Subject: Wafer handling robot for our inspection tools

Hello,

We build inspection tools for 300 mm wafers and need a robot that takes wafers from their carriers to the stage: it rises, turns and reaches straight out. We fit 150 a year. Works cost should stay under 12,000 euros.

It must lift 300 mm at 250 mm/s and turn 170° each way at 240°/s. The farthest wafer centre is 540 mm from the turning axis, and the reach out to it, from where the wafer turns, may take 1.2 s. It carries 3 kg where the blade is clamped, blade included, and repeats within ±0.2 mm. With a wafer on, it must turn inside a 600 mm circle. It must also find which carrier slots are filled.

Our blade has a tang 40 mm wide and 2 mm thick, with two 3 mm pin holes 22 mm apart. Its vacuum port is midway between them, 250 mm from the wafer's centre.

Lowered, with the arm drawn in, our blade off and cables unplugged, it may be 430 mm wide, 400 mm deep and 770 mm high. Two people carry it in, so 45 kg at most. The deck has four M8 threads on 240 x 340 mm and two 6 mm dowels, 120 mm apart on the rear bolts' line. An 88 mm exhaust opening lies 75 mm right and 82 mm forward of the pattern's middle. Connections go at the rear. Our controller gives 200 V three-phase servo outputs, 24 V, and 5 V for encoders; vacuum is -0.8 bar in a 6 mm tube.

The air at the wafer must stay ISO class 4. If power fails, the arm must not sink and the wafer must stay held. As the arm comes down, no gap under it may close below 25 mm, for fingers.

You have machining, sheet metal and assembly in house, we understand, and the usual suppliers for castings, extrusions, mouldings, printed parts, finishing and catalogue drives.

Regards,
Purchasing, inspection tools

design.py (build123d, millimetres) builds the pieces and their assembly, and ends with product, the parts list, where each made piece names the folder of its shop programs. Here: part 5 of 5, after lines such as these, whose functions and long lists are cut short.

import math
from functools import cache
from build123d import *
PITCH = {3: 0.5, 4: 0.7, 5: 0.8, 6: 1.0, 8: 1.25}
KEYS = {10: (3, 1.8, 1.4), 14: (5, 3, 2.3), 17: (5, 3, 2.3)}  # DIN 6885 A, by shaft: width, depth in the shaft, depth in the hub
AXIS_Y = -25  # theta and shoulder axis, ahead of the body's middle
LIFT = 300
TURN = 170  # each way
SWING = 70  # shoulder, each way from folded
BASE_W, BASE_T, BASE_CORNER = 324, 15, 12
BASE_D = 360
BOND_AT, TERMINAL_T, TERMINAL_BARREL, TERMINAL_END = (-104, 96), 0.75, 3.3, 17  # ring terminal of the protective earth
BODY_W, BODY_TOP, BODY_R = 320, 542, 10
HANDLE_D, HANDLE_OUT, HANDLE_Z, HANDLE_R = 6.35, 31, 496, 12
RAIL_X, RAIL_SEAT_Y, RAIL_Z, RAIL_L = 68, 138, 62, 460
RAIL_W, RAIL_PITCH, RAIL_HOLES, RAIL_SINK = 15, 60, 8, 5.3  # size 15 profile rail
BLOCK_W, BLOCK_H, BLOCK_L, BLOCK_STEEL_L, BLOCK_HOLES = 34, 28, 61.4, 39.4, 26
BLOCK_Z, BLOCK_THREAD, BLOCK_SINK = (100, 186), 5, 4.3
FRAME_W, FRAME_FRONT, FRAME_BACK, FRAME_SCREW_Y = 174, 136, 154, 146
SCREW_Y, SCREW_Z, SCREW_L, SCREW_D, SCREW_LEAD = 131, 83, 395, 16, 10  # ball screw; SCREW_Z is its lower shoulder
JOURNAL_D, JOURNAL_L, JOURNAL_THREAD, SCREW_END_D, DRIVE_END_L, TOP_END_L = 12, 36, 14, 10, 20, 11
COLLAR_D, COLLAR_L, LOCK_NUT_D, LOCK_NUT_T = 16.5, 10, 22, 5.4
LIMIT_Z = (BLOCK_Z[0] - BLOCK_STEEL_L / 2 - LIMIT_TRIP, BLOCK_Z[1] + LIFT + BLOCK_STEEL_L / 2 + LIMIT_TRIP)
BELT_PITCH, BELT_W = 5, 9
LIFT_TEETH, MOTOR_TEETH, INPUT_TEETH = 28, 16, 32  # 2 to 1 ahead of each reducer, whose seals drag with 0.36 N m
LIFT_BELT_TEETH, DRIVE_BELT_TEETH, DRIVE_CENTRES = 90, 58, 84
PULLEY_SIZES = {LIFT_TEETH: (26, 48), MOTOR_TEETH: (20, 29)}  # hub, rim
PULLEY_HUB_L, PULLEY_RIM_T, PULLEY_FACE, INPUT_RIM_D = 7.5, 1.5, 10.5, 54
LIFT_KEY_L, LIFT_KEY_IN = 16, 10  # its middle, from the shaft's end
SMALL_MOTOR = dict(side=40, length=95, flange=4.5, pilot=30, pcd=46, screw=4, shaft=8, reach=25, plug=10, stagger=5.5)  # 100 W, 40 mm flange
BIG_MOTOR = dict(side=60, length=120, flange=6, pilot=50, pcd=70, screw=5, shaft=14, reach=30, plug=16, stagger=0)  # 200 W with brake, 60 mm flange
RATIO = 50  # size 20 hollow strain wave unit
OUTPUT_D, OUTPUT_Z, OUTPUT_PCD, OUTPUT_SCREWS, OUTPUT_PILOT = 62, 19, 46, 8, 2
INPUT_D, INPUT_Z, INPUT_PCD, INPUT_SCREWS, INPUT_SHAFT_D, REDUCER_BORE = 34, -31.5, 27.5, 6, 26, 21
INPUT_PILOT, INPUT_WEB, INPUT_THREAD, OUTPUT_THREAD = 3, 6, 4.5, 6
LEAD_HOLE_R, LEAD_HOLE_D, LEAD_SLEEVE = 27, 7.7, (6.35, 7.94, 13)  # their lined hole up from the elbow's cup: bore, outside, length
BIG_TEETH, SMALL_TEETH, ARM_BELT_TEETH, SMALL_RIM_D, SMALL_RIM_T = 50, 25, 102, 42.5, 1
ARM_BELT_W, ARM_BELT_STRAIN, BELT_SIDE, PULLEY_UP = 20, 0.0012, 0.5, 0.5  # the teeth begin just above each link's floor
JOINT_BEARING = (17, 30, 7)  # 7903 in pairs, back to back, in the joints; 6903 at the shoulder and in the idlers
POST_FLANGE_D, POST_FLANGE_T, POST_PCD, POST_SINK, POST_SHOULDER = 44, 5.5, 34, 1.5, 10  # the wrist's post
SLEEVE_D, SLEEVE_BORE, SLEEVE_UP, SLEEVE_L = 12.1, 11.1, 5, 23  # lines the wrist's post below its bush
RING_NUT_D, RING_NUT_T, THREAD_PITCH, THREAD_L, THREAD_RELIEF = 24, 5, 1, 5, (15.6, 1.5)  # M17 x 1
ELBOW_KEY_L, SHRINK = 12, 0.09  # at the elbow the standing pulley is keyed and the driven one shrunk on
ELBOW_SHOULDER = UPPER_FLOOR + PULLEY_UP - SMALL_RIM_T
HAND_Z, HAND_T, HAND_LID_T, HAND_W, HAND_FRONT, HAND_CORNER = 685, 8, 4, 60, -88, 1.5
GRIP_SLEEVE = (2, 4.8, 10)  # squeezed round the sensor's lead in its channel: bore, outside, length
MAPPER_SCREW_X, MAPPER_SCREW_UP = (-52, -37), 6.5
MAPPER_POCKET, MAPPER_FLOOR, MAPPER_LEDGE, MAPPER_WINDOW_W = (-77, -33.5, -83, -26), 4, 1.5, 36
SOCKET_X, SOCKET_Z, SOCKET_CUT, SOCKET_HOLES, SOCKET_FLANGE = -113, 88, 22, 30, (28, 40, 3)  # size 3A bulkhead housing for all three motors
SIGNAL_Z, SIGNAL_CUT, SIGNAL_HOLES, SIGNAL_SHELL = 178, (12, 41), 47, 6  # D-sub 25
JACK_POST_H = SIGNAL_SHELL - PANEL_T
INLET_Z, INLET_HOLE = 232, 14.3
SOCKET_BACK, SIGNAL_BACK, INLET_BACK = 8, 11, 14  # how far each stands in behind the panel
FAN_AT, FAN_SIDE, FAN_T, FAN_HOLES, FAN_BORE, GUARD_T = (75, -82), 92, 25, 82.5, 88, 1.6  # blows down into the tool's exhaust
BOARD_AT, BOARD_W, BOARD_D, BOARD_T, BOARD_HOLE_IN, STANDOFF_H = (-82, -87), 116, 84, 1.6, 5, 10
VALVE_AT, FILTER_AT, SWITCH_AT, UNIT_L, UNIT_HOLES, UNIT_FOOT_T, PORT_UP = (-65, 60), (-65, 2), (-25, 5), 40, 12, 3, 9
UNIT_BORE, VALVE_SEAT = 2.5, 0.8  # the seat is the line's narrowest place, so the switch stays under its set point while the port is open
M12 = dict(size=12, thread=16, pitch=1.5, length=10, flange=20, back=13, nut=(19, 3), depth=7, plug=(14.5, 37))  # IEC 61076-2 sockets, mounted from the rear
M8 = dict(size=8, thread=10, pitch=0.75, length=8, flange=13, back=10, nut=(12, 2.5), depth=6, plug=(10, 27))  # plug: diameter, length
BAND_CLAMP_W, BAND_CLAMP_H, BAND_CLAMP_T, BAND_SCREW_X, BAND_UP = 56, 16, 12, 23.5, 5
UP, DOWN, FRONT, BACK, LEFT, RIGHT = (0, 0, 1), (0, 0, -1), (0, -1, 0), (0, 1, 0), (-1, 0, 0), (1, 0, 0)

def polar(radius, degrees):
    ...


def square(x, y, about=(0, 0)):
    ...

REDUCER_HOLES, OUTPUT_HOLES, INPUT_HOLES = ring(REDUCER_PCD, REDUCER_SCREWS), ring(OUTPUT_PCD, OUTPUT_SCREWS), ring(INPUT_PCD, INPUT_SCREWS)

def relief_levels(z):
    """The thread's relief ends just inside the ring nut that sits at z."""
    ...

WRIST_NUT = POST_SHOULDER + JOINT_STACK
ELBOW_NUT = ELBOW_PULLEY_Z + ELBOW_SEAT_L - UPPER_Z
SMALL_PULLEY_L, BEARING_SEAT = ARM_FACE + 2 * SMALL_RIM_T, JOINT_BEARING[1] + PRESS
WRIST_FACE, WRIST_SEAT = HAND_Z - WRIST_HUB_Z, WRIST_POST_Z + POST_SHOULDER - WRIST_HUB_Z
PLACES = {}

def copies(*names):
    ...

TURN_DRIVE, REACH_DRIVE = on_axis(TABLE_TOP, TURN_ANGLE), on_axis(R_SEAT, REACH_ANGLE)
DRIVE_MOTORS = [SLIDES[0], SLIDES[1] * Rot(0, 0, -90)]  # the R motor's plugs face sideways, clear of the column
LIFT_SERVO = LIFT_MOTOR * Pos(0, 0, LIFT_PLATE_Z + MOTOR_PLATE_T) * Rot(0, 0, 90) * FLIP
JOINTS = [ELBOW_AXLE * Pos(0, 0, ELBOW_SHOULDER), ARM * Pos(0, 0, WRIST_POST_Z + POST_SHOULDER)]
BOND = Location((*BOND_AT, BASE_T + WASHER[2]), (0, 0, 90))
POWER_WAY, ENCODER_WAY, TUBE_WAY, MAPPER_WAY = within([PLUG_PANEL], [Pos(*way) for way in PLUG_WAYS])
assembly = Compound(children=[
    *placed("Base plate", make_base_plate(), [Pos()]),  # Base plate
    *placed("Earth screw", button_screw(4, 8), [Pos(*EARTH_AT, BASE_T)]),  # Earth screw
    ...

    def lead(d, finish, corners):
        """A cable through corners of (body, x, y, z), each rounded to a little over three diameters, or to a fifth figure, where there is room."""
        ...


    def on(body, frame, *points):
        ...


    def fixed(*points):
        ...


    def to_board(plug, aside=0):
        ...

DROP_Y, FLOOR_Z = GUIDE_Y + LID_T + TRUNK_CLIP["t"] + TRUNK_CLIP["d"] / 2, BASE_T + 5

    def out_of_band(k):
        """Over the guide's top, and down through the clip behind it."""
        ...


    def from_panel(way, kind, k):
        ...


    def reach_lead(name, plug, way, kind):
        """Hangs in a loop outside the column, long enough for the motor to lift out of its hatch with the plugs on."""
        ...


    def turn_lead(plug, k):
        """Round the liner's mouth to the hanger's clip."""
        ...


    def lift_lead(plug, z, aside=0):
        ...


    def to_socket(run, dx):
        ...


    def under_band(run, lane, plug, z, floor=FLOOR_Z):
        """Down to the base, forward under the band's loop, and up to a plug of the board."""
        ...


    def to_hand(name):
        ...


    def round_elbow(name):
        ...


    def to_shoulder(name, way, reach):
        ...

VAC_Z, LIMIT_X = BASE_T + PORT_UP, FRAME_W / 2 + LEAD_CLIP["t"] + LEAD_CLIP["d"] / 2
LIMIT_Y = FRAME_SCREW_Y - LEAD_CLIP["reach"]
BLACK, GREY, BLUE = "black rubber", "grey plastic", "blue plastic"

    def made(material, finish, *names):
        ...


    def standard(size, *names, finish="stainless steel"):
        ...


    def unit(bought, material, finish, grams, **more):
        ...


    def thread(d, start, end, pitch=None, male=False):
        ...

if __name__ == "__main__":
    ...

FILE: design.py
    def threads_down(points, d, z, end):
        return [thread(d, (x, y, z), (x, y, end)) for x, y in points]

    def pulley(teeth, bore, grams, flanges=""):
        hub = PULLEY_SIZES[teeth][0]
        return unit(f"timing pulley HTD 5M, {teeth} teeth, 9 mm belt, bore {bore}" + " with keyway" * (bore in KEYS) + flanges, "aluminium 6061", "aluminium", grams,
                    threads=[thread(4, (*polar(bore / 2, a), PULLEY_HUB_L / 2), (*polar(hub / 2, a), PULLEY_HUB_L / 2)) for a in (0, 90)])

    def arm_pulley(teeth, bore, grams):
        return unit(f"timing pulley AT5, zero gap, {teeth} teeth, {ARM_BELT_W} mm belt, finished to bore {bore}", "aluminium 7075", "aluminium", grams)

    def belt(teeth):
        return unit(f"timing belt HTD 5M, 5 mm pitch, 9 wide, endless, {teeth * BELT_PITCH} long, {teeth} teeth, cleanroom urethane", "rubber", "black rubber",
                    round(teeth * 0.18), flexible=True)

    def socket(bought, kind, grams):
        return unit(bought, "brass", "nickel", grams, threads=[thread(kind["thread"], (0, 0, 0), (0, 0, kind["length"]), kind["pitch"], True),
                                                               thread(kind["size"], (0, 0, kind["length"] - kind["depth"] - 1), (0, 0, kind["length"]), 1)])

    def socket_nut(bought, kind, grams):
        return unit(bought, "brass", "nickel", grams, threads=[thread(kind["thread"], (0, 0, 0), (0, 0, kind["nut"][1]), kind["pitch"])])

    def plug(bought, kind, grams):
        return unit(bought, "PA6", "black plastic", grams, threads=[thread(kind["size"], (0, 0, 0), (0, 0, -kind["depth"]), 1, True)])

    def key(shaft, length):
        width = KEYS[shaft][0]
        return unit(f"parallel key DIN6885 A {width} x {width} x {length}, steel C45", "steel C45", "bright steel", round(0.0073 * width ** 2 * length, 1))

    def standoff_threads(d, length, stud, depth):
        return [thread(d, (0, 0, -1.5 * PITCH[d]), (0, 0, -stud), male=True), thread(d, (0, 0, length), (0, 0, length - depth))]

    RAIL_SET = "profile rail and carriage 15, standard, 460 long, two carriages, 11.4 kN"
    BALL_SCREW = "ball screw and nut 16 x 10, ground, thread 395 long, 10.8 kN"
    REDUCER = "strain wave reducer, hollow unit 20, 50 to 1, 25 N m, bore 21, with crossed roller output bearing"
    SERVO_100 = "AC servo motor 100 W, 200 V, 0.9 A, 0.32 N m, peak 0.95 N m, 3000 rpm, at most 6000, with 17-bit absolute encoder"
    SERVO_200 = "AC servo motor 200 W, 200 V, 1.6 A, 0.64 N m, peak 1.9 N m, 3000 rpm, with 17-bit absolute encoder and 24 V spring brake 1.3 N m"
    ANGULAR = "angular contact ball bearing 7001, 12 x 28 x 8, matched pair"
    JOINT_PAIR = "angular contact ball bearing 7903, 17 x 30 x 7, sealed, matched pair"
    TERMINAL = "crimp ring terminal M4, red, 0.5-1.5 mm2"
    BULKHEAD = "push-in bulkhead fitting M14, 6 mm tube"
    POWER_SOCKET = "circular connector M12 S, 3 pins and leading earth, panel, rear mount, 630 V, 12 A"
    MAPPER_UNIT = "reflective laser wafer mapping sensor, 24 V, 40 mA, with angled plug"
    PIECES = {
        **made("aluminium 6061-T6", "aluminium", "Base plate", "Upright frame", "Top plate", "Side post", "Front bracket", "Handle bar", "Fixed support",
               "Top support", "Bearing cap", "Nut bracket", "Lift motor plate", "Saddle",
               "Gusset", "Table", "Drive plate", "Pillar", "Turret foot", "Column", "Turret cap", "Turret shell", "Upper arm", "Forearm",
               "Motor slide", "Fitting plate", "Shoulder hub", "Elbow hub", "Elbow cup", "Elbow dome", "Upper arm lid", "Elbow lid", "Forearm lid",
               "Idler roller", "Wrist hub", "Hand", "Hand lid", "Mapper housing"),
        **made("aluminium 5052-H32", "aluminium", "Front cover", "Rear cover", "Connector panel", "Plug panel", "Band hanger", "Band guide", "Cap cover",
               "Motor hatch", "Mapper lid"),
        **made("stainless steel 303", "stainless steel", "Screw collar", "Shoulder tube", "Elbow post", "Wrist post", "Elbow spacer", "Inner spacer",
               "Outer spacer", "Idler eccentric", "Idler spacer"),
        **made("brass C360", "nickel", "Ring nut"),
        **made("stainless steel 304", "polished stainless steel", "Handle"),
        **made("acetal (POM)", "white plastic", "Cable liner", "Cable drum", "Lead bush"),
        **made("FR4", "green plastic", "Junction board"),
        **standard("ISO4762 M3x8", "Vacuum unit screw", "Upper lid screw"), **standard("ISO4762 M3x10", "Input pulley screw", "Socket screw", "Elbow hub screw"),
        **standard("ISO4762 M3x12", "Limit sensor screw", "Hand screw"), **standard("ISO4762 M3x16", "Reducer screw", "Wrist pulley screw"),
        **standard("ISO4762 M4x10", "Turret foot screw", "Handle screw", "Band hanger screw"),
        **standard("ISO4762 M4x12", "Block screw", "Drive motor screw", "Slide screw", "Tube screw"),
        **standard("ISO4762 M4x16", "Post foot screw", "Post head screw", "Hanger screw"), **standard("ISO4762 M4x20", "Rail screw"),
        **standard("ISO4762 M4x35", "Fan screw"), **standard("ISO4762 M5x16", "Gusset screw", "Column screw"),
        **standard("ISO4762 M5x20", "Ball nut screw", "Lift motor screw", "Table screw"), **standard("ISO4762 M5x25", "Support screw"),
        **standard("ISO4762 M5x50", "Bracket screw"), **standard("ISO4762 M5x55", "Pillar screw"), **standard("ISO4762 M5x80", "Cap screw"),
        **standard("ISO4762 M6x16", "Frame head screw"), **standard("ISO4762 M8x20", "Frame foot screw"),
        **standard("ISO7380 M3x6", "Board screw", "Cup screw", "Lead clip screw", "Arm clip screw"), **standard("ISO7380 M3x8", "Shell screw", "Mapper side screw"),
        **standard("ISO7380 M4x8", "Earth screw", "Bonding screw", "Front cover screw", "Handle bar screw", "Rear cover screw", "Panel screw",
                   "Plug panel screw", "Coil clip screw"),
        **standard("ISO7380 M4x10", "Hatch earth screw", "Band guide screw", "Clip screw"),
        **standard("ISO7380 M4x12", "Bearing cap screw", "Band clamp screw"), **standard("ISO7380 M4x20", "Idler screw"),
        **standard("ISO10642 M3x8", "Cap cover screw", "Dome screw", "Forearm lid screw"), **standard("ISO10642 M3x10", "Hand lid screw"),
        **standard("ISO10642 M3x14", "Mapper mount screw", "Mapper lid screw"), **standard("ISO10642 M4x10", "Guide clip screw"),
        **standard("ISO10642 M4x12", "Elbow post screw", "Wrist post screw"), **standard("ISO10642 M4x25", "Shoulder screw"),
        **standard("ISO4026 M4x6", "Set screw"),
        **standard("ISO4032 M3", "Socket nut"), **standard("ISO4032 M4", "Clip nut"), **standard("ISO4032 M5", "Lift motor nut"),
        **standard("ISO2338 6x16", "Dowel"), **standard("ISO2338 6x12", "Tube dowel"), **standard("ISO2338 3x8", "Hand pin"),
        **standard("ISO2338 3x6", "Blade pin"),
        **standard("BEARING 6903", "Steady bearing inner ring", "Steady bearing outer ring", "Idler bearing"),
        **standard("BEARING 6000", "Top bearing inner ring", "Top bearing outer ring"),
        **standard("ORING 4x1", "Port O-ring", finish="black rubber"),
        "Fixed bearing inner ring": unit(ANGULAR, "bearing steel", "bright steel", 7),
        "Fixed bearing outer ring": unit(ANGULAR, "bearing steel", "bright steel", 14),
        "Joint bearing inner ring": unit(JOINT_PAIR, "bearing steel", "bright steel", 6),
        "Joint bearing outer ring": unit(JOINT_PAIR, "bearing steel", "bright steel", 12),
        "Rail": unit(RAIL_SET, "bearing steel", "ground steel", 667),
        "Rail block": unit(RAIL_SET, "bearing steel", "ground steel", 180,
                           threads=threads_down(square(BLOCK_HOLES / 2, BLOCK_HOLES / 2), 4, BLOCK_H, BLOCK_H - BLOCK_THREAD)),
        "Ball screw": unit(BALL_SCREW, "bearing steel", "bright steel", 620,
                           threads=[thread(JOURNAL_D, (0, 0, -JOURNAL_L), (0, 0, JOURNAL_THREAD - JOURNAL_L), 1, True)]),
        "Ball nut": unit(BALL_SCREW, "bearing steel", "grey steel", 241),
        "Screw lock nut": unit("self-locking bearing nut M12x1, 22 x 5.4", "steel C45", "blackened steel", 10,
                               threads=[thread(JOURNAL_D, (0, 0, 0), (0, 0, LOCK_NUT_T), 1)]),
        **{name: unit("hardened dowel pin ISO 8734, 8 x 32", "bearing steel", "ground steel", 12.6) for name in ("Turn stop pin", "Swing stop pin")},
        "Screw circlip": unit("shaft circlip DIN 471 10 x 1", "spring steel", "blackened steel", 0.4, flexible=True),
        "Wrist circlip": unit("bore circlip DIN 472 30 x 1.2", "spring steel", "blackened steel", 2, flexible=True),
        "Locking bush": unit("keyless locking bush 17 x 31 x 16, six M3 clamp screws, 60 N m", "steel C45", "nickel", 66),
        "Elbow key": key(JOINT_BEARING[0], ELBOW_KEY_L),
        "Lift motor key": key(BIG_MOTOR["shaft"], LIFT_KEY_L), "Screw key": key(SCREW_END_D, LIFT_KEY_L),
        "Wrist lead sleeve": unit(f"PTFE sleeving {SLEEVE_D} x {SLEEVE_BORE}, cut {SLEEVE_L} long", "PTFE", "white plastic", 0.9),
        "Grip sleeve": unit("urethane rubber cable sleeve {1} x {0}, split, {2} long".format(*GRIP_SLEEVE), "rubber", "black rubber", 0.2, flexible=True),
        "Elbow lead sleeve": unit("urethane tube {1} x {0}, cut {2} long".format(*LEAD_SLEEVE), "TPU", "white plastic", 0.3),
        "Column grommet": unit("rubber grommet, split, 25 mm hole, 21 mm bore, 7 mm wall", "rubber", "black rubber", 2.3, flexible=True),
        "Lock washer": unit("serrated lock washer DIN 6798 A 4.3", "stainless steel 304", "stainless steel", 0.2),
        "Ring terminal": unit(TERMINAL, "copper, tinned", "tin", 0.56), "Terminal sleeve": unit(TERMINAL, "pvc", "red plastic", 0.08),
        "Lift buffer": unit("urethane buffer ring 27 x 18 x 10", "TPU", "#c98a2b plastic", 4),
        **{name: unit("urethane buffer sleeve 22 x 16 for an 8 mm pin, 90 Shore A", "TPU", "#c98a2b plastic", 6.3) for name in ("Turn buffer", "Swing buffer")},
        "Reducer housing": unit(REDUCER, "alloy steel", "grey steel", 938),
        "Reducer output": unit(REDUCER, "bearing steel", "bright steel", 276, threads=threads_down(OUTPUT_HOLES, 4, OUTPUT_Z, OUTPUT_Z - OUTPUT_THREAD)),
        "Reducer input shaft": unit(REDUCER, "alloy steel", "bright steel", 120, threads=threads_down(INPUT_HOLES, 3, INPUT_Z, INPUT_Z + INPUT_THREAD)),
        "Drive motor": unit(SERVO_100, "aluminium", "black paint", 462), "Drive motor shaft": unit(SERVO_100, "steel C45", "bright steel", 38),
        "Lift motor": unit(SERVO_200, "aluminium", "black paint", 1247), "Lift motor shaft": unit(SERVO_200, "steel C45", "bright steel", 153),
        "Drive motor pulley": pulley(MOTOR_TEETH, SMALL_MOTOR["shaft"], 17, ", one flange"), "Lift motor pulley": pulley(LIFT_TEETH, BIG_MOTOR["shaft"], 54),
        "Screw pulley": pulley(LIFT_TEETH, SCREW_END_D, 58), "Lift belt": belt(LIFT_BELT_TEETH), "Drive belt": belt(DRIVE_BELT_TEETH),
        "Input pulley": unit(f"timing pulley HTD 5M, {INPUT_TEETH} teeth, 9 mm belt, one flange, hobbed, finished to pilot {INPUT_D} H7 and six holes",
                             "aluminium 6061", "aluminium", 49),
        "Shoulder pulley": arm_pulley(BIG_TEETH, "17 H7 and 31 H8", 239), "Elbow hub pulley": arm_pulley(SMALL_TEETH, "30 N7", 26),
        "Elbow pulley": arm_pulley(SMALL_TEETH, "17 H6 with keyway", 49), "Wrist pulley": arm_pulley(BIG_TEETH, "40 H7, with two recesses and six holes", 149),
        # Eleven teeth mesh with each small pulley and carry 970 N. The turn drive's peak pulls 754 N in either belt, wherever the arm is stopped.
        "Arm belt": unit(f"timing belt AT5, 5 mm pitch, {ARM_BELT_W} wide, endless, {ARM_BELT_TEETH * BELT_PITCH} long, {ARM_BELT_TEETH} teeth, "
                         "high-strength urethane with steel cords, 44 N per cm of tooth", "rubber", "grey rubber", 35, flexible=True),
        "Limit sensor": unit("flat inductive proximity sensor, 24 V, 10 mA, range 4 mm", "PBT-GF30", "dark grey plastic", 12),
        "Mapping sensor": unit(MAPPER_UNIT, "PC", "black plastic", 30,
                               threads=[thread(3, (x, MAPPER_POCKET[2] + 0.1, MAPPER_SCREW_UP - MAPPER_FLOOR),
                                               (x, MAPPER_POCKET[2] + 5, MAPPER_SCREW_UP - MAPPER_FLOOR)) for x in MAPPER_SCREW_X]),
        "Sensor plug": unit(MAPPER_UNIT, "PA6", "black plastic", 2),
        "Vacuum barb": unit("barb fitting M3, 3 mm tube", "stainless steel 303", "stainless steel", 0.6,
                            threads=[thread(3, (0, 0, 2.5), (0, 0, 5.5), male=True)]),
        "Motor socket": unit("heavy-duty bulkhead connector, size 3A, keyed, 12 crimp contacts and leading earth, 400 V, 10 A", "zinc alloy", "grey paint", 48),
        "Power socket": socket(POWER_SOCKET, M12, 20), "Power socket nut": socket_nut(POWER_SOCKET, M12, 2.8),
        "Encoder socket": socket("circular connector M8 A, 8 pins, panel, rear mount, 30 V, 1.5 A", M8, 6),
        "Mapper socket": socket("circular connector M8 A, 3 pins, panel, rear mount, 60 V, 3 A", M8, 6),
        "Power plug": plug("circular cable plug M12 S, 3 pins and earth, straight, moulded, 630 V, 12 A", M12, 14),
        "Encoder plug": plug("circular cable plug M8 A, 8 pins, straight, moulded, 30 V, 1.5 A", M8, 5),
        "Mapper plug": plug("circular cable plug M8 A, 3 pins, straight, moulded, 60 V, 3 A", M8, 5),
        "Tube bulkhead": unit("push-in bulkhead union M10 x 0.75, 4 mm to 3 mm tube", "brass", "nickel", 8,
                              threads=[thread(M8["thread"], (0, 0, 0), (0, 0, M8["length"]), M8["pitch"], True)]),
        "Bulkhead nut": socket_nut("panel nut M10 x 0.75, 12 across flats", M8, 1),
        "Lead connector": unit("wire-to-wire connector, 1 mm pitch, 3 poles, keyed and latching, 50 V, 1 A, plug and socket", "PA6", "white plastic", 0.2),
        "Tube union": unit("barbed union for 3 mm tube", "stainless steel 303", "stainless steel", 0.4),
        "Jack post": unit("D-sub jack post M3, 5 across flats", "brass", "nickel", 0.8, threads=standoff_threads(3, JACK_POST_H, 6, 3.2)),
        "Signal socket": unit("D-sub 25 panel socket, solder cups, 5 A", "steel", "zinc steel", 14,
                              threads=threads_down([(0, side * SIGNAL_HOLES / 2) for side in (-1, 1)], 3, 0, -4)),
        "Vacuum inlet": unit(BULKHEAD, "brass", "nickel", 20, threads=[thread(14, (0, 0, 0), (0, 0, 12), 1, True)]),
        "Vacuum inlet nut": unit(BULKHEAD, "brass", "nickel", 3, threads=[thread(14, (0, 0, 0), (0, 0, 4), 1)]),
        "Vacuum filter": unit("in-line vacuum filter, 5 micron, 4 mm push-in ports", "PC", "white plastic", 22),
        "Vacuum valve": unit("latching 3/2 vacuum solenoid valve, 24 V, 1.5 W, two coils, 0.8 mm seat, push-in ports 6 and 4 mm", "aluminium", "dark grey plastic", 55),
        "Vacuum switch": unit("in-line vacuum pressure switch, 24 V, 20 mA, set to 500 mbar, 4 mm push-in ports", "PBT-GF30", "white plastic", 20),
        "Fan": unit("axial fan 92 x 92 x 25, 24 V, 0.12 A, 87 m3/h", "PBT-GF30", "black plastic", 95),
        "Fan guard": unit("wire finger guard for a 92 mm fan", "steel", "chrome", 22),
        "Board standoff": unit("male-female hexagon standoff M3 x 10 + 6, 5.5 across flats, brass", "brass", "brass", 2.23,
                               threads=standoff_threads(3, STANDOFF_H, 6, 6)),
        "Cable band": unit("flat woven cleanroom cable band, six pockets, 38 x 7, bend radius 35, 320 long, made up with its leads", "fabric", "white plastic", 25),
        "Band clamp": unit("split end clamp for a flat cable band 38 x 7, two M4", "aluminium 6061", "aluminium", 18,
                           threads=threads_down([(side * BAND_SCREW_X, 0) for side in (-1, 1)], 4, BAND_CLAMP_T, 0)),
        "Guide clip": unit("nylon P-clip 15 mm, 12 wide, M4, black", "PA6", "black plastic", 2),
        "Hanger clip": unit("nylon P-clip 9.5 mm, 10 wide, M4, black", "PA6", "black plastic", 0.85),
        "Coil clip": unit("nylon P-clip 8 mm, 10 wide, M4, black", "PA6", "black plastic", 0.75, flexible=True),
        "Arm clip": unit("nylon P-clip 4.8 mm, 9 wide, M3, black", "PA6", "black plastic", 0.4),
        "Lead clip": unit("nylon P-clip 6.5 mm, 9 wide, M3, black", "PA6", "black plastic", 0.5),
    }
    for name, nut_z in (("Elbow post", ELBOW_NUT), ("Wrist post", WRIST_NUT)):
        PIECES[name]["threads"] = [thread(JOINT_BEARING[0], (0, 0, relief_levels(nut_z)[1]), (0, 0, nut_z + THREAD_L), THREAD_PITCH, True)]
    PIECES["Ring nut"]["threads"] = [thread(JOINT_BEARING[0], (0, 0, 0), (0, 0, RING_NUT_T), THREAD_PITCH)]

    def some(name, *numbers):
        return [f"{name}-{n}" for n in numbers]

    def share(k, *names):
        """The copies that belong to the first (0) or second (1) of two like drives or links."""
        return [copy for name in names for copy in copies(name)[k * (len(PLACES[name]) // 2):(k + 1) * (len(PLACES[name]) // 2)]]

    def pillars(k, name):
        return copies(name)[4 * k:4 * k + 4]

    def drive_frame(k):
        return share(k, "Reducer housing", "Reducer screw", "Drive plate", "Motor slide", "Slide screw", "Drive motor", "Drive motor screw", "Drive belt",
                     "Tube screw") + pillars(k, "Pillar")

    def link_inside(k):
        return share(k, "Arm belt", "Idler eccentric", "Idler bearing", "Idler roller", "Idler spacer", "Idler screw", "Joint bearing inner ring", "Ring nut",
                     "Arm clip", "Arm clip screw", "Lead connector", "Tube union")

    # ============================================================ order of assembly
    def put(names, way=UP, travel=40):
        return {"put": names if isinstance(names, list) else copies(names), "from": list(way), "travel": travel}

    def along(names, *moves):
        return {"put": names if isinstance(names, list) else copies(names), "path": [list(move) for move in moves]}

    def group(name, first, *steps):
        return {"group": name, "steps": [{"put": first if isinstance(first, list) else copies(first)}, *steps]}

    def one_by_one(names, travel=40):
        """Each copy comes in along its own axis."""
        places = [PLACES[name.rpartition("-")[0]][int(name.rpartition("-")[2]) - 1] for name in (names if isinstance(names, list) else copies(names))]
        ways = {}
        for name, place in zip(names if isinstance(names, list) else copies(names), places):
            ways.setdefault(tuple(round(v, 4) + 0.0 for v in Plane(place).z_dir), []).append(name)
        return [put(batch, way, travel) for way, batch in ways.items()]

    def looped(name):  # laid slack over a pulley's flange, with nothing yet through the loop
        return {"put": [name], "in_place": "wound"}

    def sprung(name):
        return {"put": [name], "in_place": "opened"}

    def bearing(name, n, way=UP):
        return put([f"{name} inner ring-{n}", f"{name} outer ring-{n}"], way)

    def reducer_steps(k):
        return [put(share(k, "Reducer housing", "Reducer output", "Reducer input shaft"), UP, 60), put(share(k, "Reducer screw")),
                put(share(k, "Input pulley"), DOWN), put(share(k, "Input pulley screw"), DOWN)]

    def motor_group(k, name):
        return group(name, share(k, "Drive motor", "Drive motor shaft"), put(share(k, "Drive motor pulley")),
                     *one_by_one(some("Set screw", 2 * k + 1, 2 * k + 2), 20), put(share(k, "Motor slide")), put(share(k, "Drive motor screw"), DOWN, 100))

    def key_in(name):
        """Sideways into its keyway."""
        way = Plane(PLACES[name][0]).z_dir
        return along(name, [round(3.4 * v, 3) + 0.0 for v in way], (0, 0, 30 if name == "Elbow key" else -30))

    def link_steps(k):
        """A link's idler, and the clips and connectors of its leads."""
        return [put(share(k, "Idler spacer")),
                group(f"idler {k + 1}", share(k, "Idler roller"), put(some("Idler bearing", 2 * k + 2), DOWN), put(some("Idler bearing", 2 * k + 1), DOWN)),
                put([f"@idler {k + 1}"]), put(share(k, "Idler eccentric")), put(share(k, "Idler screw")),
                put(share(k, "Arm clip")), put(share(k, "Arm clip screw")), put(share(k, "Lead connector", "Tube union"))]

    ORDER = [
        {"put": copies("Base plate")}, put(some("Dowel", 1, 2)), put("Upright frame"), put("Frame foot screw", DOWN), put("Side post"), put("Post foot screw", DOWN),
        put("Rail", FRONT), put("Rail screw", FRONT), put("Rail block", UP, 480),
        group("lift screw", "Fixed support", bearing("Fixed bearing", 1), bearing("Fixed bearing", 2), put("Bearing cap"), put("Bearing cap screw"),
              put(some("Lift buffer", 1)),
              group("screw and nut", copies("Ball screw", "Ball nut"), put("Nut bracket", UP, 400), put("Ball nut screw", DOWN)),
              put(["@screw and nut"], UP, 90),
              put("Screw collar", DOWN, 50), put("Screw lock nut", DOWN), key_in("Screw key"), put("Screw pulley", DOWN), *one_by_one(some("Set screw", 7, 8), 20),
              group("top support", "Top support", put(some("Lift buffer", 2), DOWN)), put(["@top support"], UP, 50), bearing("Top bearing", 1),
              sprung("Screw circlip-1")),
        put(["@lift screw"], FRONT, 80), put("Support screw", FRONT),
        put(some("Lock washer", 1)), put(copies("Ring terminal", "Terminal sleeve")), put("Bonding screw"),
        put("Board standoff"), put("Junction board"), put("Board screw"), put(copies("Vacuum filter", "Vacuum valve", "Vacuum switch")),
        put("Vacuum unit screw", UP, 60), put("Fan"), put("Fan guard"), put("Fan screw"),
        group("guide", "Band guide", put("Guide clip", BACK), put("Guide clip screw", FRONT), put(some("Clip nut", 2), BACK)),
        put(["@guide"], FRONT), put("Band guide screw", FRONT),
        # The saddle goes onto blocks that stand on their rails, and is pushed with its rib against the right pair as they are screwed tight.
        # The left rail's screws are tightened last, as the saddle is run along it.
        group("saddle", "Saddle", put("Gusset", FRONT), put("Gusset screw", BACK), put(some("Dowel", 5, 6))), put(["@saddle"], FRONT, 320),
        put("Block screw", FRONT, 160), along("Fitting plate", (0, 0, 110), (0, -320, 0)), put("Bracket screw", BACK, 60), put(pillars(2, "Pillar")),
        group("lift drive", "Lift motor plate", put(copies("Lift motor", "Lift motor shaft")), put("Lift motor screw", UP, 130), put("Lift motor nut", DOWN),
              key_in("Lift motor key"), put("Lift motor pulley", DOWN), *one_by_one(some("Set screw", 5, 6), 20)),
        put(["@lift drive"], UP, 60), looped("Lift belt-1"), put(some("Pillar screw", 5, 7), UP, 150), along(some("Pillar screw", 6), (0, 0, 62), (0, -250, 0)),
        put("Limit sensor", RIGHT), put("Limit sensor screw", RIGHT, 20), put("Lead clip", RIGHT, 20), put("Lead clip screw", RIGHT, 20),
        # Each drive belt lies on its first pulley before the tube goes through it and the pillars close the drive.
        group("table", "Table", *reducer_steps(0), put(share(0, "Drive belt"), DOWN), put(pillars(0, "Pillar"), DOWN),
              group("turn plate", share(0, "Drive plate"), put("Cable liner", DOWN, 115), put(share(0, "Tube screw")), motor_group(0, "turn motor"),
                    put(["@turn motor"], UP, 110), put(share(0, "Slide screw")), put("Band hanger", BACK), put("Band hanger screw", BACK),
                    put("Hanger clip", FRONT), put("Clip screw", BACK), put(some("Clip nut", 1), FRONT, 20)),
              put(["@turn plate"], DOWN, 130), put(some("Pillar screw", 1, 2, 3, 4), DOWN, 60), put(some("Turn stop pin", 2)), put("Turn buffer")),
        along(["@table"], (0, 0, 9), (0, -75, 0), (0, 0, 400)), put("Table screw"),
        group("plug panel", "Plug panel", put(copies("Power socket", "Encoder socket", "Mapper socket", "Tube bulkhead"), LEFT),
              put(copies("Power socket nut", "Bulkhead nut"), RIGHT)), put(["@plug panel"], LEFT), put("Plug panel screw", LEFT),
        looped("Cable band-1"), put("Band clamp", UP, 20), put("Band clamp screw", BACK, 20),
        group("panel", "Connector panel", put(copies("Signal socket", "Vacuum inlet"), FRONT), put(copies("Motor socket", "Jack post", "Vacuum inlet nut"), BACK),
              put("Socket screw", BACK), put("Socket nut", FRONT)),
        put(["@panel"], BACK), put("Panel screw", BACK),
        group("turret foot", "Turret foot", put(some("Turn stop pin", 1), DOWN)), put(["@turret foot"]), put("Turret foot screw"),
        group("drum", "Cable drum", put(some("Coil clip", 1), BACK), put(some("Coil clip screw", 1), UP, 110)), put(["@drum"]),
        along(copies("Power plug", "Encoder plug", "Mapper plug"), (9, 0, 0), (0, 0, -65), (-200, 0, 0)), put("Column", UP, 150), put("Column screw", UP, 278),

        put(some("Coil clip", 2), UP, 138), put(some("Coil clip screw", 2), FRONT, 90), sprung("Column grommet-1"),
        group("reach plate", "Shoulder tube", put("Tube dowel"), put(some("Lead bush", 1), DOWN), put(some("Lead bush", 2)), put(share(1, "Drive plate"), UP, 130),
              put(share(1, "Tube screw"))), put(["@reach plate"]),
        # The R motor is plugged in the open, before cap and shell.
        motor_group(1, "reach motor"), put(["@reach motor"], UP, 110), put(share(1, "Slide screw")), put(share(1, "Drive belt"), UP, 110), put(pillars(1, "Pillar")),
        group("cap", "Turret cap", *reducer_steps(1), put("Swing stop pin"), put("Swing buffer")), put(["@cap"], UP, 110), put("Cap screw", UP, 90),
        put(some("Dowel", 3, 4)), group("top", "Top plate", put("Front bracket", DOWN), put(some("Hanger screw", 1, 2))), put(["@top"], UP, 240),
        put(copies("Frame head screw", "Post head screw")),
        group("front cover", "Front cover", put("Handle bar", UP, 70), *one_by_one("Handle bar screw"), put(some("Handle", 1), RIGHT),
              put(some("Handle", 2), LEFT), *one_by_one("Handle screw", 25)),
        put("Earth screw"), put(["@front cover"], FRONT, 320), put(some("Hanger screw", 3, 4, 5, 6)), *one_by_one("Front cover screw"),
        put("Turret shell", UP, 400), *one_by_one("Shell screw"),
        put("Shoulder hub", UP, 50), bearing("Steady bearing", 1), put("Cap cover"), put("Motor hatch"), put("Cap cover screw"),
        put(some("Lock washer", 2)), put("Hatch earth screw"),
        group("upper arm", "Upper arm", put("Elbow post", DOWN, 70), put("Elbow post screw"), put("Elbow lead sleeve", DOWN), put(some("Lead bush", 3), DOWN),
              put(some("Lead bush", 4))), put(["@upper arm"], UP, 70), put("Shoulder screw"),
        # Each arm belt goes on its flanged small pulley first; the large pulley has no flange, and is lowered into the belt.
        group("elbow", "Elbow hub", put("Elbow hub pulley", DOWN), bearing("Joint bearing", 1, DOWN), put("Elbow spacer"), bearing("Joint bearing", 2),
              looped("Arm belt-1")), put(["@elbow"], UP, 70), put("Shoulder pulley"), put("Locking bush"),
        *link_steps(0), put("Elbow cup", DOWN, 20), *one_by_one("Cup screw", 20), put("Upper arm lid"), put("Elbow lid"), put("Upper lid screw"),
        key_in("Elbow key"), put("Elbow pulley"), put(some("Ring nut", 1)),
        group("forearm", "Forearm", put("Wrist post", UP, 50), put("Wrist post screw", DOWN), put("Wrist lead sleeve"), put(some("Lead bush", 5))),
        put(["@forearm"]), put("Elbow hub screw"), looped("Arm belt-2"),
        group("wrist", "Wrist hub", bearing("Joint bearing", 4, DOWN), put(copies("Inner spacer", "Outer spacer"), DOWN),
              bearing("Joint bearing", 3, DOWN), sprung("Wrist circlip-1"), put("Wrist pulley", DOWN), put("Wrist pulley screw", DOWN)), put(["@wrist"], UP, 50),
        put(some("Ring nut", 2)), *link_steps(1),
        group("forearm lid", "Forearm lid", put("Elbow dome"), put("Dome screw", DOWN)), put(["@forearm lid"]), put("Forearm lid screw"),
        group("hand", "Hand", put("Vacuum barb", DOWN), put(copies("Hand pin", "Blade pin", "Port O-ring")),
              group("mapper", "Mapper housing", put("Mapping sensor"), put("Mapper side screw", FRONT), put("Mapper lid"), put("Mapper lid screw"),
                    put("Sensor plug", RIGHT)), put(["@mapper"], DOWN), put("Mapper mount screw"), put("Grip sleeve")),
        put(["@hand"]), put("Hand screw"), put("Hand lid"), put("Hand lid screw"),
        put("Rear cover", BACK, 60), *one_by_one("Rear cover screw"),
    ]

    def hinge(name, base, moves, at, travel=None, axis=UP):
        return {"name": name, "type": "hinge", "on": base, "moves": moves, "at": list(at), "axis": list(axis),
                **({"range": [-travel, travel]} if travel else {})}

    def pairs(first, others, how):
        return [[first, other, how] for other in others]

    def bearing_fit(d, z, size):
        """A seat of diameter d, whose first ring begins at z."""
        return {"general": "ISO 2768-mK", "features": [{"at": [0, d / 2, z + JOINT_BEARING[2] / 2], "size": size, "ra": 0.8}]}

    product = {
        "name": "Wafer handling robot",
        "yearly": 150,
        "pieces": PIECES,
        "mounted": copies("Base plate"),
        "stands": False,
        "bodies": {
            "frame": copies("Base plate"),
            "ball screw": copies("Ball screw", "Fixed bearing inner ring", "Top bearing inner ring", "Screw circlip", "Screw collar", "Screw lock nut",
                                 "Screw pulley", "Screw key") + some("Set screw", 7, 8),
            "lift rotor": copies("Lift motor shaft", "Lift motor pulley", "Lift motor key") + some("Set screw", 5, 6),
            "carriage": copies("Saddle", "Rail block", "Block screw", "Ball nut", "Nut bracket", "Fitting plate", "Ball nut screw", "Bracket screw", "Gusset",
                               "Gusset screw", "Table", "Table screw", "Turn buffer", "Cable liner", "Cable drum", "Band hanger", "Band hanger screw", "Hanger clip",
                               "Clip screw", "Plug panel", "Plug panel screw", "Power socket", "Power socket nut", "Power plug", "Encoder socket", "Encoder plug",
                               "Mapper socket", "Mapper plug", "Tube bulkhead", "Bulkhead nut")
                        + some("Dowel", 5, 6) + some("Pillar screw", 1, 2, 3, 4) + share(0, "Band clamp", "Band clamp screw", "Clip nut", "Coil clip", "Coil clip screw")
                        + ["Turn stop pin-2"] + drive_frame(0),
            "turn input": share(0, "Reducer input shaft", "Input pulley", "Input pulley screw"),
            "turn rotor": share(0, "Drive motor shaft", "Drive motor pulley") + some("Set screw", 1, 2),
            "turret": copies("Turret foot", "Turret foot screw", "Column", "Column grommet", "Column screw", "Turret cap", "Cap screw", "Cap cover", "Motor hatch",
                             "Cap cover screw", "Hatch earth screw", "Swing stop pin", "Swing buffer", "Turret shell", "Shell screw", "Shoulder tube",
                             "Tube dowel", "Shoulder pulley", "Locking bush", "Steady bearing inner ring")
                      + some("Lead bush", 1, 2) + share(1, "Coil clip", "Coil clip screw") + ["Turn stop pin-1", "Reducer output-1", "Lock washer-2"] + drive_frame(1),
            "reach input": share(1, "Reducer input shaft", "Input pulley", "Input pulley screw"),
            "reach rotor": share(1, "Drive motor shaft", "Drive motor pulley") + some("Set screw", 3, 4),
            "upper arm": copies("Upper arm", "Shoulder hub", "Shoulder screw", "Steady bearing outer ring", "Elbow post", "Elbow post screw", "Elbow spacer",
                                "Elbow lead sleeve", "Elbow cup", "Cup screw", "Elbow pulley", "Elbow key", "Upper arm lid", "Elbow lid", "Upper lid screw")
                         + some("Lead bush", 3, 4) + ["Reducer output-2"] + link_inside(0),
            "forearm": copies("Forearm", "Elbow hub", "Elbow hub pulley", "Elbow hub screw", "Forearm lid", "Forearm lid screw", "Elbow dome",
                              "Dome screw", "Wrist post", "Wrist post screw", "Wrist lead sleeve", "Inner spacer")
                       + share(0, "Joint bearing outer ring") + ["Lead bush-5"] + link_inside(1),
            "hand": copies("Hand", "Wrist hub", "Wrist pulley", "Wrist pulley screw", "Wrist circlip", "Outer spacer", "Hand screw", "Hand lid", "Hand lid screw",
                           "Hand pin", "Blade pin", "Vacuum barb", "Port O-ring", "Grip sleeve", "Mapper housing", "Mapper mount screw", "Mapping sensor",
                           "Sensor plug", "Mapper lid", "Mapper lid screw", "Mapper side screw") + share(1, "Joint bearing outer ring"),
        },
        # The ring nuts, the set screws and every screw on a moving body go in with low-outgassing thread lock, which is not listed
        "joins": [
            *pairs("Upright frame-1", some("Dowel", 1, 2, 3, 4), "press"), *pairs("Saddle-1", some("Dowel", 5, 6), "press"),
            *pairs("Hand-1", copies("Hand pin", "Blade pin", "Port O-ring", "Grip sleeve"), "press"),
            ["Turret foot-1", "Turn stop pin-1", "press"], ["Table-1", "Turn stop pin-2", "press"], *pairs("Turret cap-1", copies("Swing stop pin"), "press"),
            ["Shoulder hub-1", "Steady bearing outer ring-1", "press"],
            *pairs("Locking bush-1", ["Shoulder tube-1", "Shoulder pulley-1"], "clamp"),
            *pairs("Elbow hub-1", ["Joint bearing outer ring-2", "Elbow hub pulley-1"], "press"), ["Elbow hub pulley-1", "Joint bearing outer ring-1", "press"],
            *pairs("Wrist hub-1", some("Joint bearing outer ring", 3, 4), "press"), ["Cable liner-1", "Cable drum-1", "press"],
            *[join for k in (0, 1) for join in pairs(f"Idler roller-{k + 1}", share(k, "Idler bearing"), "press")],
            ["Column-1", "Column grommet-1", "snap"], *pairs("Cable band-1", copies("Band clamp"), "clamp"),
            ["Bearing cap-1", "Lift buffer-1", "glue"], ["Top support-1", "Lift buffer-2", "glue"],
            ["Turn stop pin-2", "Turn buffer-1", "press"], *[[f"Swing stop pin-{n}", f"Swing buffer-{n}", "press"] for n in (1, 2)],
            *pairs("Shoulder tube-1", some("Lead bush", 1, 2) + copies("Tube dowel"), "press"),
            *pairs("Elbow post-1", some("Lead bush", 3, 4) + copies("Elbow lead sleeve"), "press"), *pairs("Wrist post-1", ["Lead bush-5", "Wrist lead sleeve-1"], "press"),
            ["Ball screw-1", "Screw circlip-1", "snap"], ["Wrist hub-1", "Wrist circlip-1", "snap"],
        ],
        # The inner rings and the elbow pulley slide on their posts under the ring nuts; the wrist hub is a press fit on its outer rings
        "tolerances": {"Elbow post": bearing_fit(JOINT_BEARING[0], ELBOW_SHOULDER, "h6"), "Wrist post": bearing_fit(JOINT_BEARING[0], POST_SHOULDER, "h6"),
                       "Wrist hub": bearing_fit(BEARING_SEAT, WRIST_SEAT, "H6")},
        "slings": [["Cable band-1", "frame", "carriage"]],
        "joints": [
            {"name": "lift", "type": "slide", "on": "frame", "moves": "carriage", "at": [RAIL_X, RAIL_SEAT_Y - RAIL_W / 2, sum(BLOCK_Z) / 2], "axis": list(UP),
             "range": [0, LIFT]},
            hinge("ball screw", "frame", "ball screw", (0, SCREW_Y, SCREW_Z)), hinge("lift rotor", "frame", "lift rotor", LIFT_SERVO.position),
            hinge("turn", "carriage", "turret", TURN_DRIVE.position, TURN), hinge("turn input", "carriage", "turn input", TURN_DRIVE.position),
            hinge("turn rotor", "carriage", "turn rotor", DRIVE_MOTORS[0].position),
            hinge("reach", "turret", "upper arm", REACH_DRIVE.position, SWING, DOWN),
            hinge("reach input", "turret", "reach input", REACH_DRIVE.position, axis=DOWN),
            hinge("reach rotor", "turret", "reach rotor", DRIVE_MOTORS[1].position, axis=DOWN),
            hinge("elbow", "upper arm", "forearm", JOINTS[0].position, 2 * SWING), hinge("wrist", "forearm", "hand", JOINTS[1].position, SWING, DOWN),
        ],
        "couples": [
            {"follows": "ball screw", "drive": "lift", "ratio": -360 / SCREW_LEAD, "between": ["Ball screw-1", "Ball nut-1"], "unit": True},
            {"follows": "lift rotor", "drive": "ball screw", "between": ["Lift motor pulley-1", "Screw pulley-1"], "belt": "Lift belt-1"},
            *[couple for n, axis in ((1, "turn"), (2, "reach")) for couple in (
                {"follows": f"{axis} input", "drive": axis, "ratio": -RATIO, "between": [f"Reducer input shaft-{n}", f"Reducer output-{n}"], "unit": True},
                {"follows": f"{axis} rotor", "drive": f"{axis} input", "between": [f"Drive motor pulley-{n}", f"Input pulley-{n}"],
                 "belt": f"Drive belt-{n}"})],
            # The shoulder pulley stands on the turret and the elbow pulley on the upper arm.
            {"follows": "elbow", "drive": "reach", "ratio": BIG_TEETH / SMALL_TEETH, "between": ["Elbow hub pulley-1", "Shoulder pulley-1"], "belt": "Arm belt-1"},
            {"follows": "wrist", "drive": "elbow", "ratio": SMALL_TEETH / BIG_TEETH, "between": ["Wrist pulley-1", "Elbow pulley-1"], "belt": "Arm belt-2"},
        ],
        "drives": [
            {"joint": "lift", "by": ["Lift motor-1", "Lift motor shaft-1"], "rated": 340, "peak": 1000, "speed": 250, "brake": True},
            {"joint": "turn", "by": ["Drive motor-1", "Drive motor shaft-1"], "rated": 10, "peak": 30, "speed": 240},
            {"joint": "reach", "by": ["Drive motor-2", "Drive motor shaft-2"], "rated": 8, "peak": 16, "speed": 120},
        ],
        # The 3 kg are rated at the wrist joint and include the blade, which is the user's.
        "tools": [{"on": "Hand-1", "at": [0, AXIS_Y, HAND_Z + HAND_T], "payload_kg": 3}],
        # The amplifiers and the two-channel stop circuit are in the tool's controller.
        # A stop drops the brake and brakes the motors on their resistors before it cuts their rails; the latching valve keeps its vacuum.
        # Motor rails, 200 V three-phase, through one keyed socket whose earth pin leads, each on 4 x 0.5 mm2: lift motor (1.6 A, peak 5),
        #   turn motor (0.9 A, its amplifier limited to 1.6 A, which is 30 N m) and reach motor (0.9 A, limited to 1.1 A, which is 16 N m).
        #   From the plug panel on, the reach motor's lead is 4 x 0.25 mm2. The panel's live sides are its sockets, and no two are alike.
        # 24 V, 0.6 A, from the signal socket to the junction board (J1): lift brake (J5, switched by the controller, 0.3 A), valve coils (J6),
        #   fan (J7, 0.12 A), vacuum switch (J8), lower and upper limit sensors (J9, J10) and mapping sensor (J11), whose outputs go back to the
        #   controller's inputs. No two plugs of the board are alike.
        # 5 V, 0.3 A, from the signal socket through the board to the lift, turn and reach encoders (J2, J3, J4),
        #   with their data pairs and the 3.6 V back-up cell.
        # Earth: each motor has its own core from the socket's earth pin, which is also bonded to the base.
        #   The faces that join frame, covers and links are left bare of anodising.
        # Air: the fan draws 87 m3/h, and the sinking turret displaces 36, so air flows inward at the body's gaps.
        #   It draws on the links through their axles; behind their labyrinths they stay 4 Pa or more under the room, which keeps the belts' dust in.
        "cables": [
            lead(5, BLACK, [*lift_lead(0, 62), *fixed((-92, -20, 62), (-92, 10, FLOOR_Z), (-92, 114, FLOOR_Z), (SOCKET_X + 8, 114, SOCKET_Z),
                                                      (SOCKET_X + 6, FRAME_BACK - SOCKET_BACK, SOCKET_Z))]),
            lead(5, BLACK, turn_lead(0, 4)), lead(5, BLACK, to_socket(out_of_band(4), 0)),
            lead(4, BLACK, reach_lead("power", 0, POWER_WAY, M12)), lead(5, BLACK, from_panel(POWER_WAY, M12, 0)), lead(5, BLACK, to_socket(out_of_band(0), -6)),
            lead(2, "green plastic", [*on("frame", BOND, (TERMINAL_END - 6, 0, TERMINAL_BARREL / 2), (TERMINAL_END + 14, 0, TERMINAL_BARREL / 2)),
                                      *fixed((SOCKET_X, FRAME_BACK - SOCKET_BACK - 14, SOCKET_Z - 8), (SOCKET_X, FRAME_BACK - SOCKET_BACK, SOCKET_Z - 8))]),
            lead(4.5, GREY, [*lift_lead(1, 68), *to_board("J2")(68)]),
            lead(4.5, GREY, turn_lead(1, 5)), lead(4.5, GREY, under_band(out_of_band(5), -120, "J3", 60)),
            lead(4, GREY, reach_lead("encoder", 1, ENCODER_WAY, M8)), lead(4.5, GREY, from_panel(ENCODER_WAY, M8, 1)),
            lead(4.5, GREY, under_band(out_of_band(1), -114, "J4", 66)),
            lead(3, BLACK, [*lift_lead(0, 52, 5.5), *to_board("J5")(52)]),
            lead(2, GREY, to_hand("mapper")), lead(2, GREY, round_elbow("mapper")), lead(2, GREY, to_shoulder("mapper", MAPPER_WAY, M8["length"] + M8["plug"][1])),
            lead(2, GREY, from_panel(MAPPER_WAY, M8, 3)), lead(2, GREY, under_band(out_of_band(3), -126, "J11", 54)),
            lead(7, GREY, under_band(fixed((SOCKET_X, FRAME_BACK - SIGNAL_BACK, SIGNAL_Z), (SOCKET_X, 120, SIGNAL_Z), (-138, 120, 120)), -138, "J1", 75)),
            lead(3, BLACK, [*fixed((VALVE_AT[0], VALVE_AT[1] - 14, BASE_T + 30), (VALVE_AT[0], 32, BASE_T + 30), (VALVE_AT[0] - 17, 18, BASE_T + 30),
                                   (VALVE_AT[0] - 17, -35, BASE_T + 30)), *to_board("J6")(BASE_T + 30)]),
            lead(2, BLACK, [*fixed((SWITCH_AT[0], SWITCH_AT[1] - 13, BASE_T + 25), (SWITCH_AT[0], -35, BASE_T + 25)), *to_board("J8")(BASE_T + 25)]),
            *[lead(1.4, colour, [*fixed((FAN_AT[0] - FAN_SIDE / 2, FAN_AT[1] - dy, BASE_T + 2), (10, FAN_AT[1] - dy, BASE_T + 2), (-10, FAN_AT[1] - dy, 42)),
                                 *to_board("J7", dy)(42)]) for dy, colour in ((-1, "red plastic"), (1, BLACK))],
            *[lead(2, GREY, [*fixed((LIMIT_X, LIMIT_Y, z - 8), *way, (x, 120, 19), (x - 75, 70, 19), (12 - 3 * k, -20, 19), (-14, -110, 40 + 4 * k)),
                             *to_board(plug)(40 + 4 * k)])
              for k, (z, plug, x, way) in enumerate(zip(LIMIT_Z, ("J9", "J10"), (LIMIT_X, LIMIT_X + 8), (
                  [(LIMIT_X, LIMIT_Y, 19)], [(LIMIT_X, LIMIT_Y, 125), (LIMIT_X + 8, LIMIT_Y, 100), (LIMIT_X + 8, LIMIT_Y, 19)])))],
            lead(6, BLUE, fixed((SOCKET_X, FRAME_BACK - INLET_BACK, INLET_Z), (SOCKET_X + 4, 120, INLET_Z), (-100, 120, 60), (VALVE_AT[0], 120, VAC_Z),
                                (VALVE_AT[0], VALVE_AT[1] + UNIT_L / 2, VAC_Z))),
            lead(4, BLUE, fixed((VALVE_AT[0], VALVE_AT[1] - UNIT_L / 2, VAC_Z), (FILTER_AT[0], FILTER_AT[1] + UNIT_L / 2, VAC_Z))),
            lead(4, BLUE, fixed((FILTER_AT[0], FILTER_AT[1] - UNIT_L / 2, VAC_Z), (FILTER_AT[0], -38, VAC_Z), (SWITCH_AT[0], -38, VAC_Z),
                                (SWITCH_AT[0], SWITCH_AT[1] - UNIT_L / 2, VAC_Z))),
            lead(4, BLUE, [*out_of_band(2), *fixed((-112, DROP_Y, 62), (-80, 100, 32), (SWITCH_AT[0], 92, 32), (SWITCH_AT[0], 50, VAC_Z),
                                                   (SWITCH_AT[0], SWITCH_AT[1] + UNIT_L / 2, VAC_Z))]),
            lead(4, BLUE, from_panel(TUBE_WAY, M8, 2)), lead(3, BLUE, to_shoulder("tube", TUBE_WAY, M8["length"])), lead(3, BLUE, round_elbow("tube")),
            lead(3, BLUE, to_hand("tube")),
        ],
        "order": ORDER,
        "show": [{"move": {"lift": 220, "turn": -90}, "seconds": 1.2}, {"move": {"reach": 62}, "seconds": 0.8}, {"move": {"lift": 230}, "seconds": 0.3},
                 {"move": {"reach": -25}, "seconds": 0.9},
                 {"move": {"lift": 90, "turn": 90}, "seconds": 1.1}, {"move": {"reach": 62}, "seconds": 0.9}, {"move": {"lift": 80}, "seconds": 0.3},
                 {"move": {"reach": 0}, "seconds": 0.7},
                 {"move": {"lift": 0, "turn": 0}, "seconds": 0.8}],
        "spec": {"grams": 35000,
                 "size": [2 * (BODY_W / 2 + HANDLE_OUT) + HANDLE_D, BASE_D, HAND_Z + HAND_T + HAND_LID_T], "watts": 400,
                 "flows": [{"of": "air", "bar": -0.8, "in": [0, AXIS_Y, HAND_Z + HAND_T - 1.5], "out": [SOCKET_X, FRAME_BACK + 12, INLET_Z], "bore": VALVE_SEAT}]},
    }
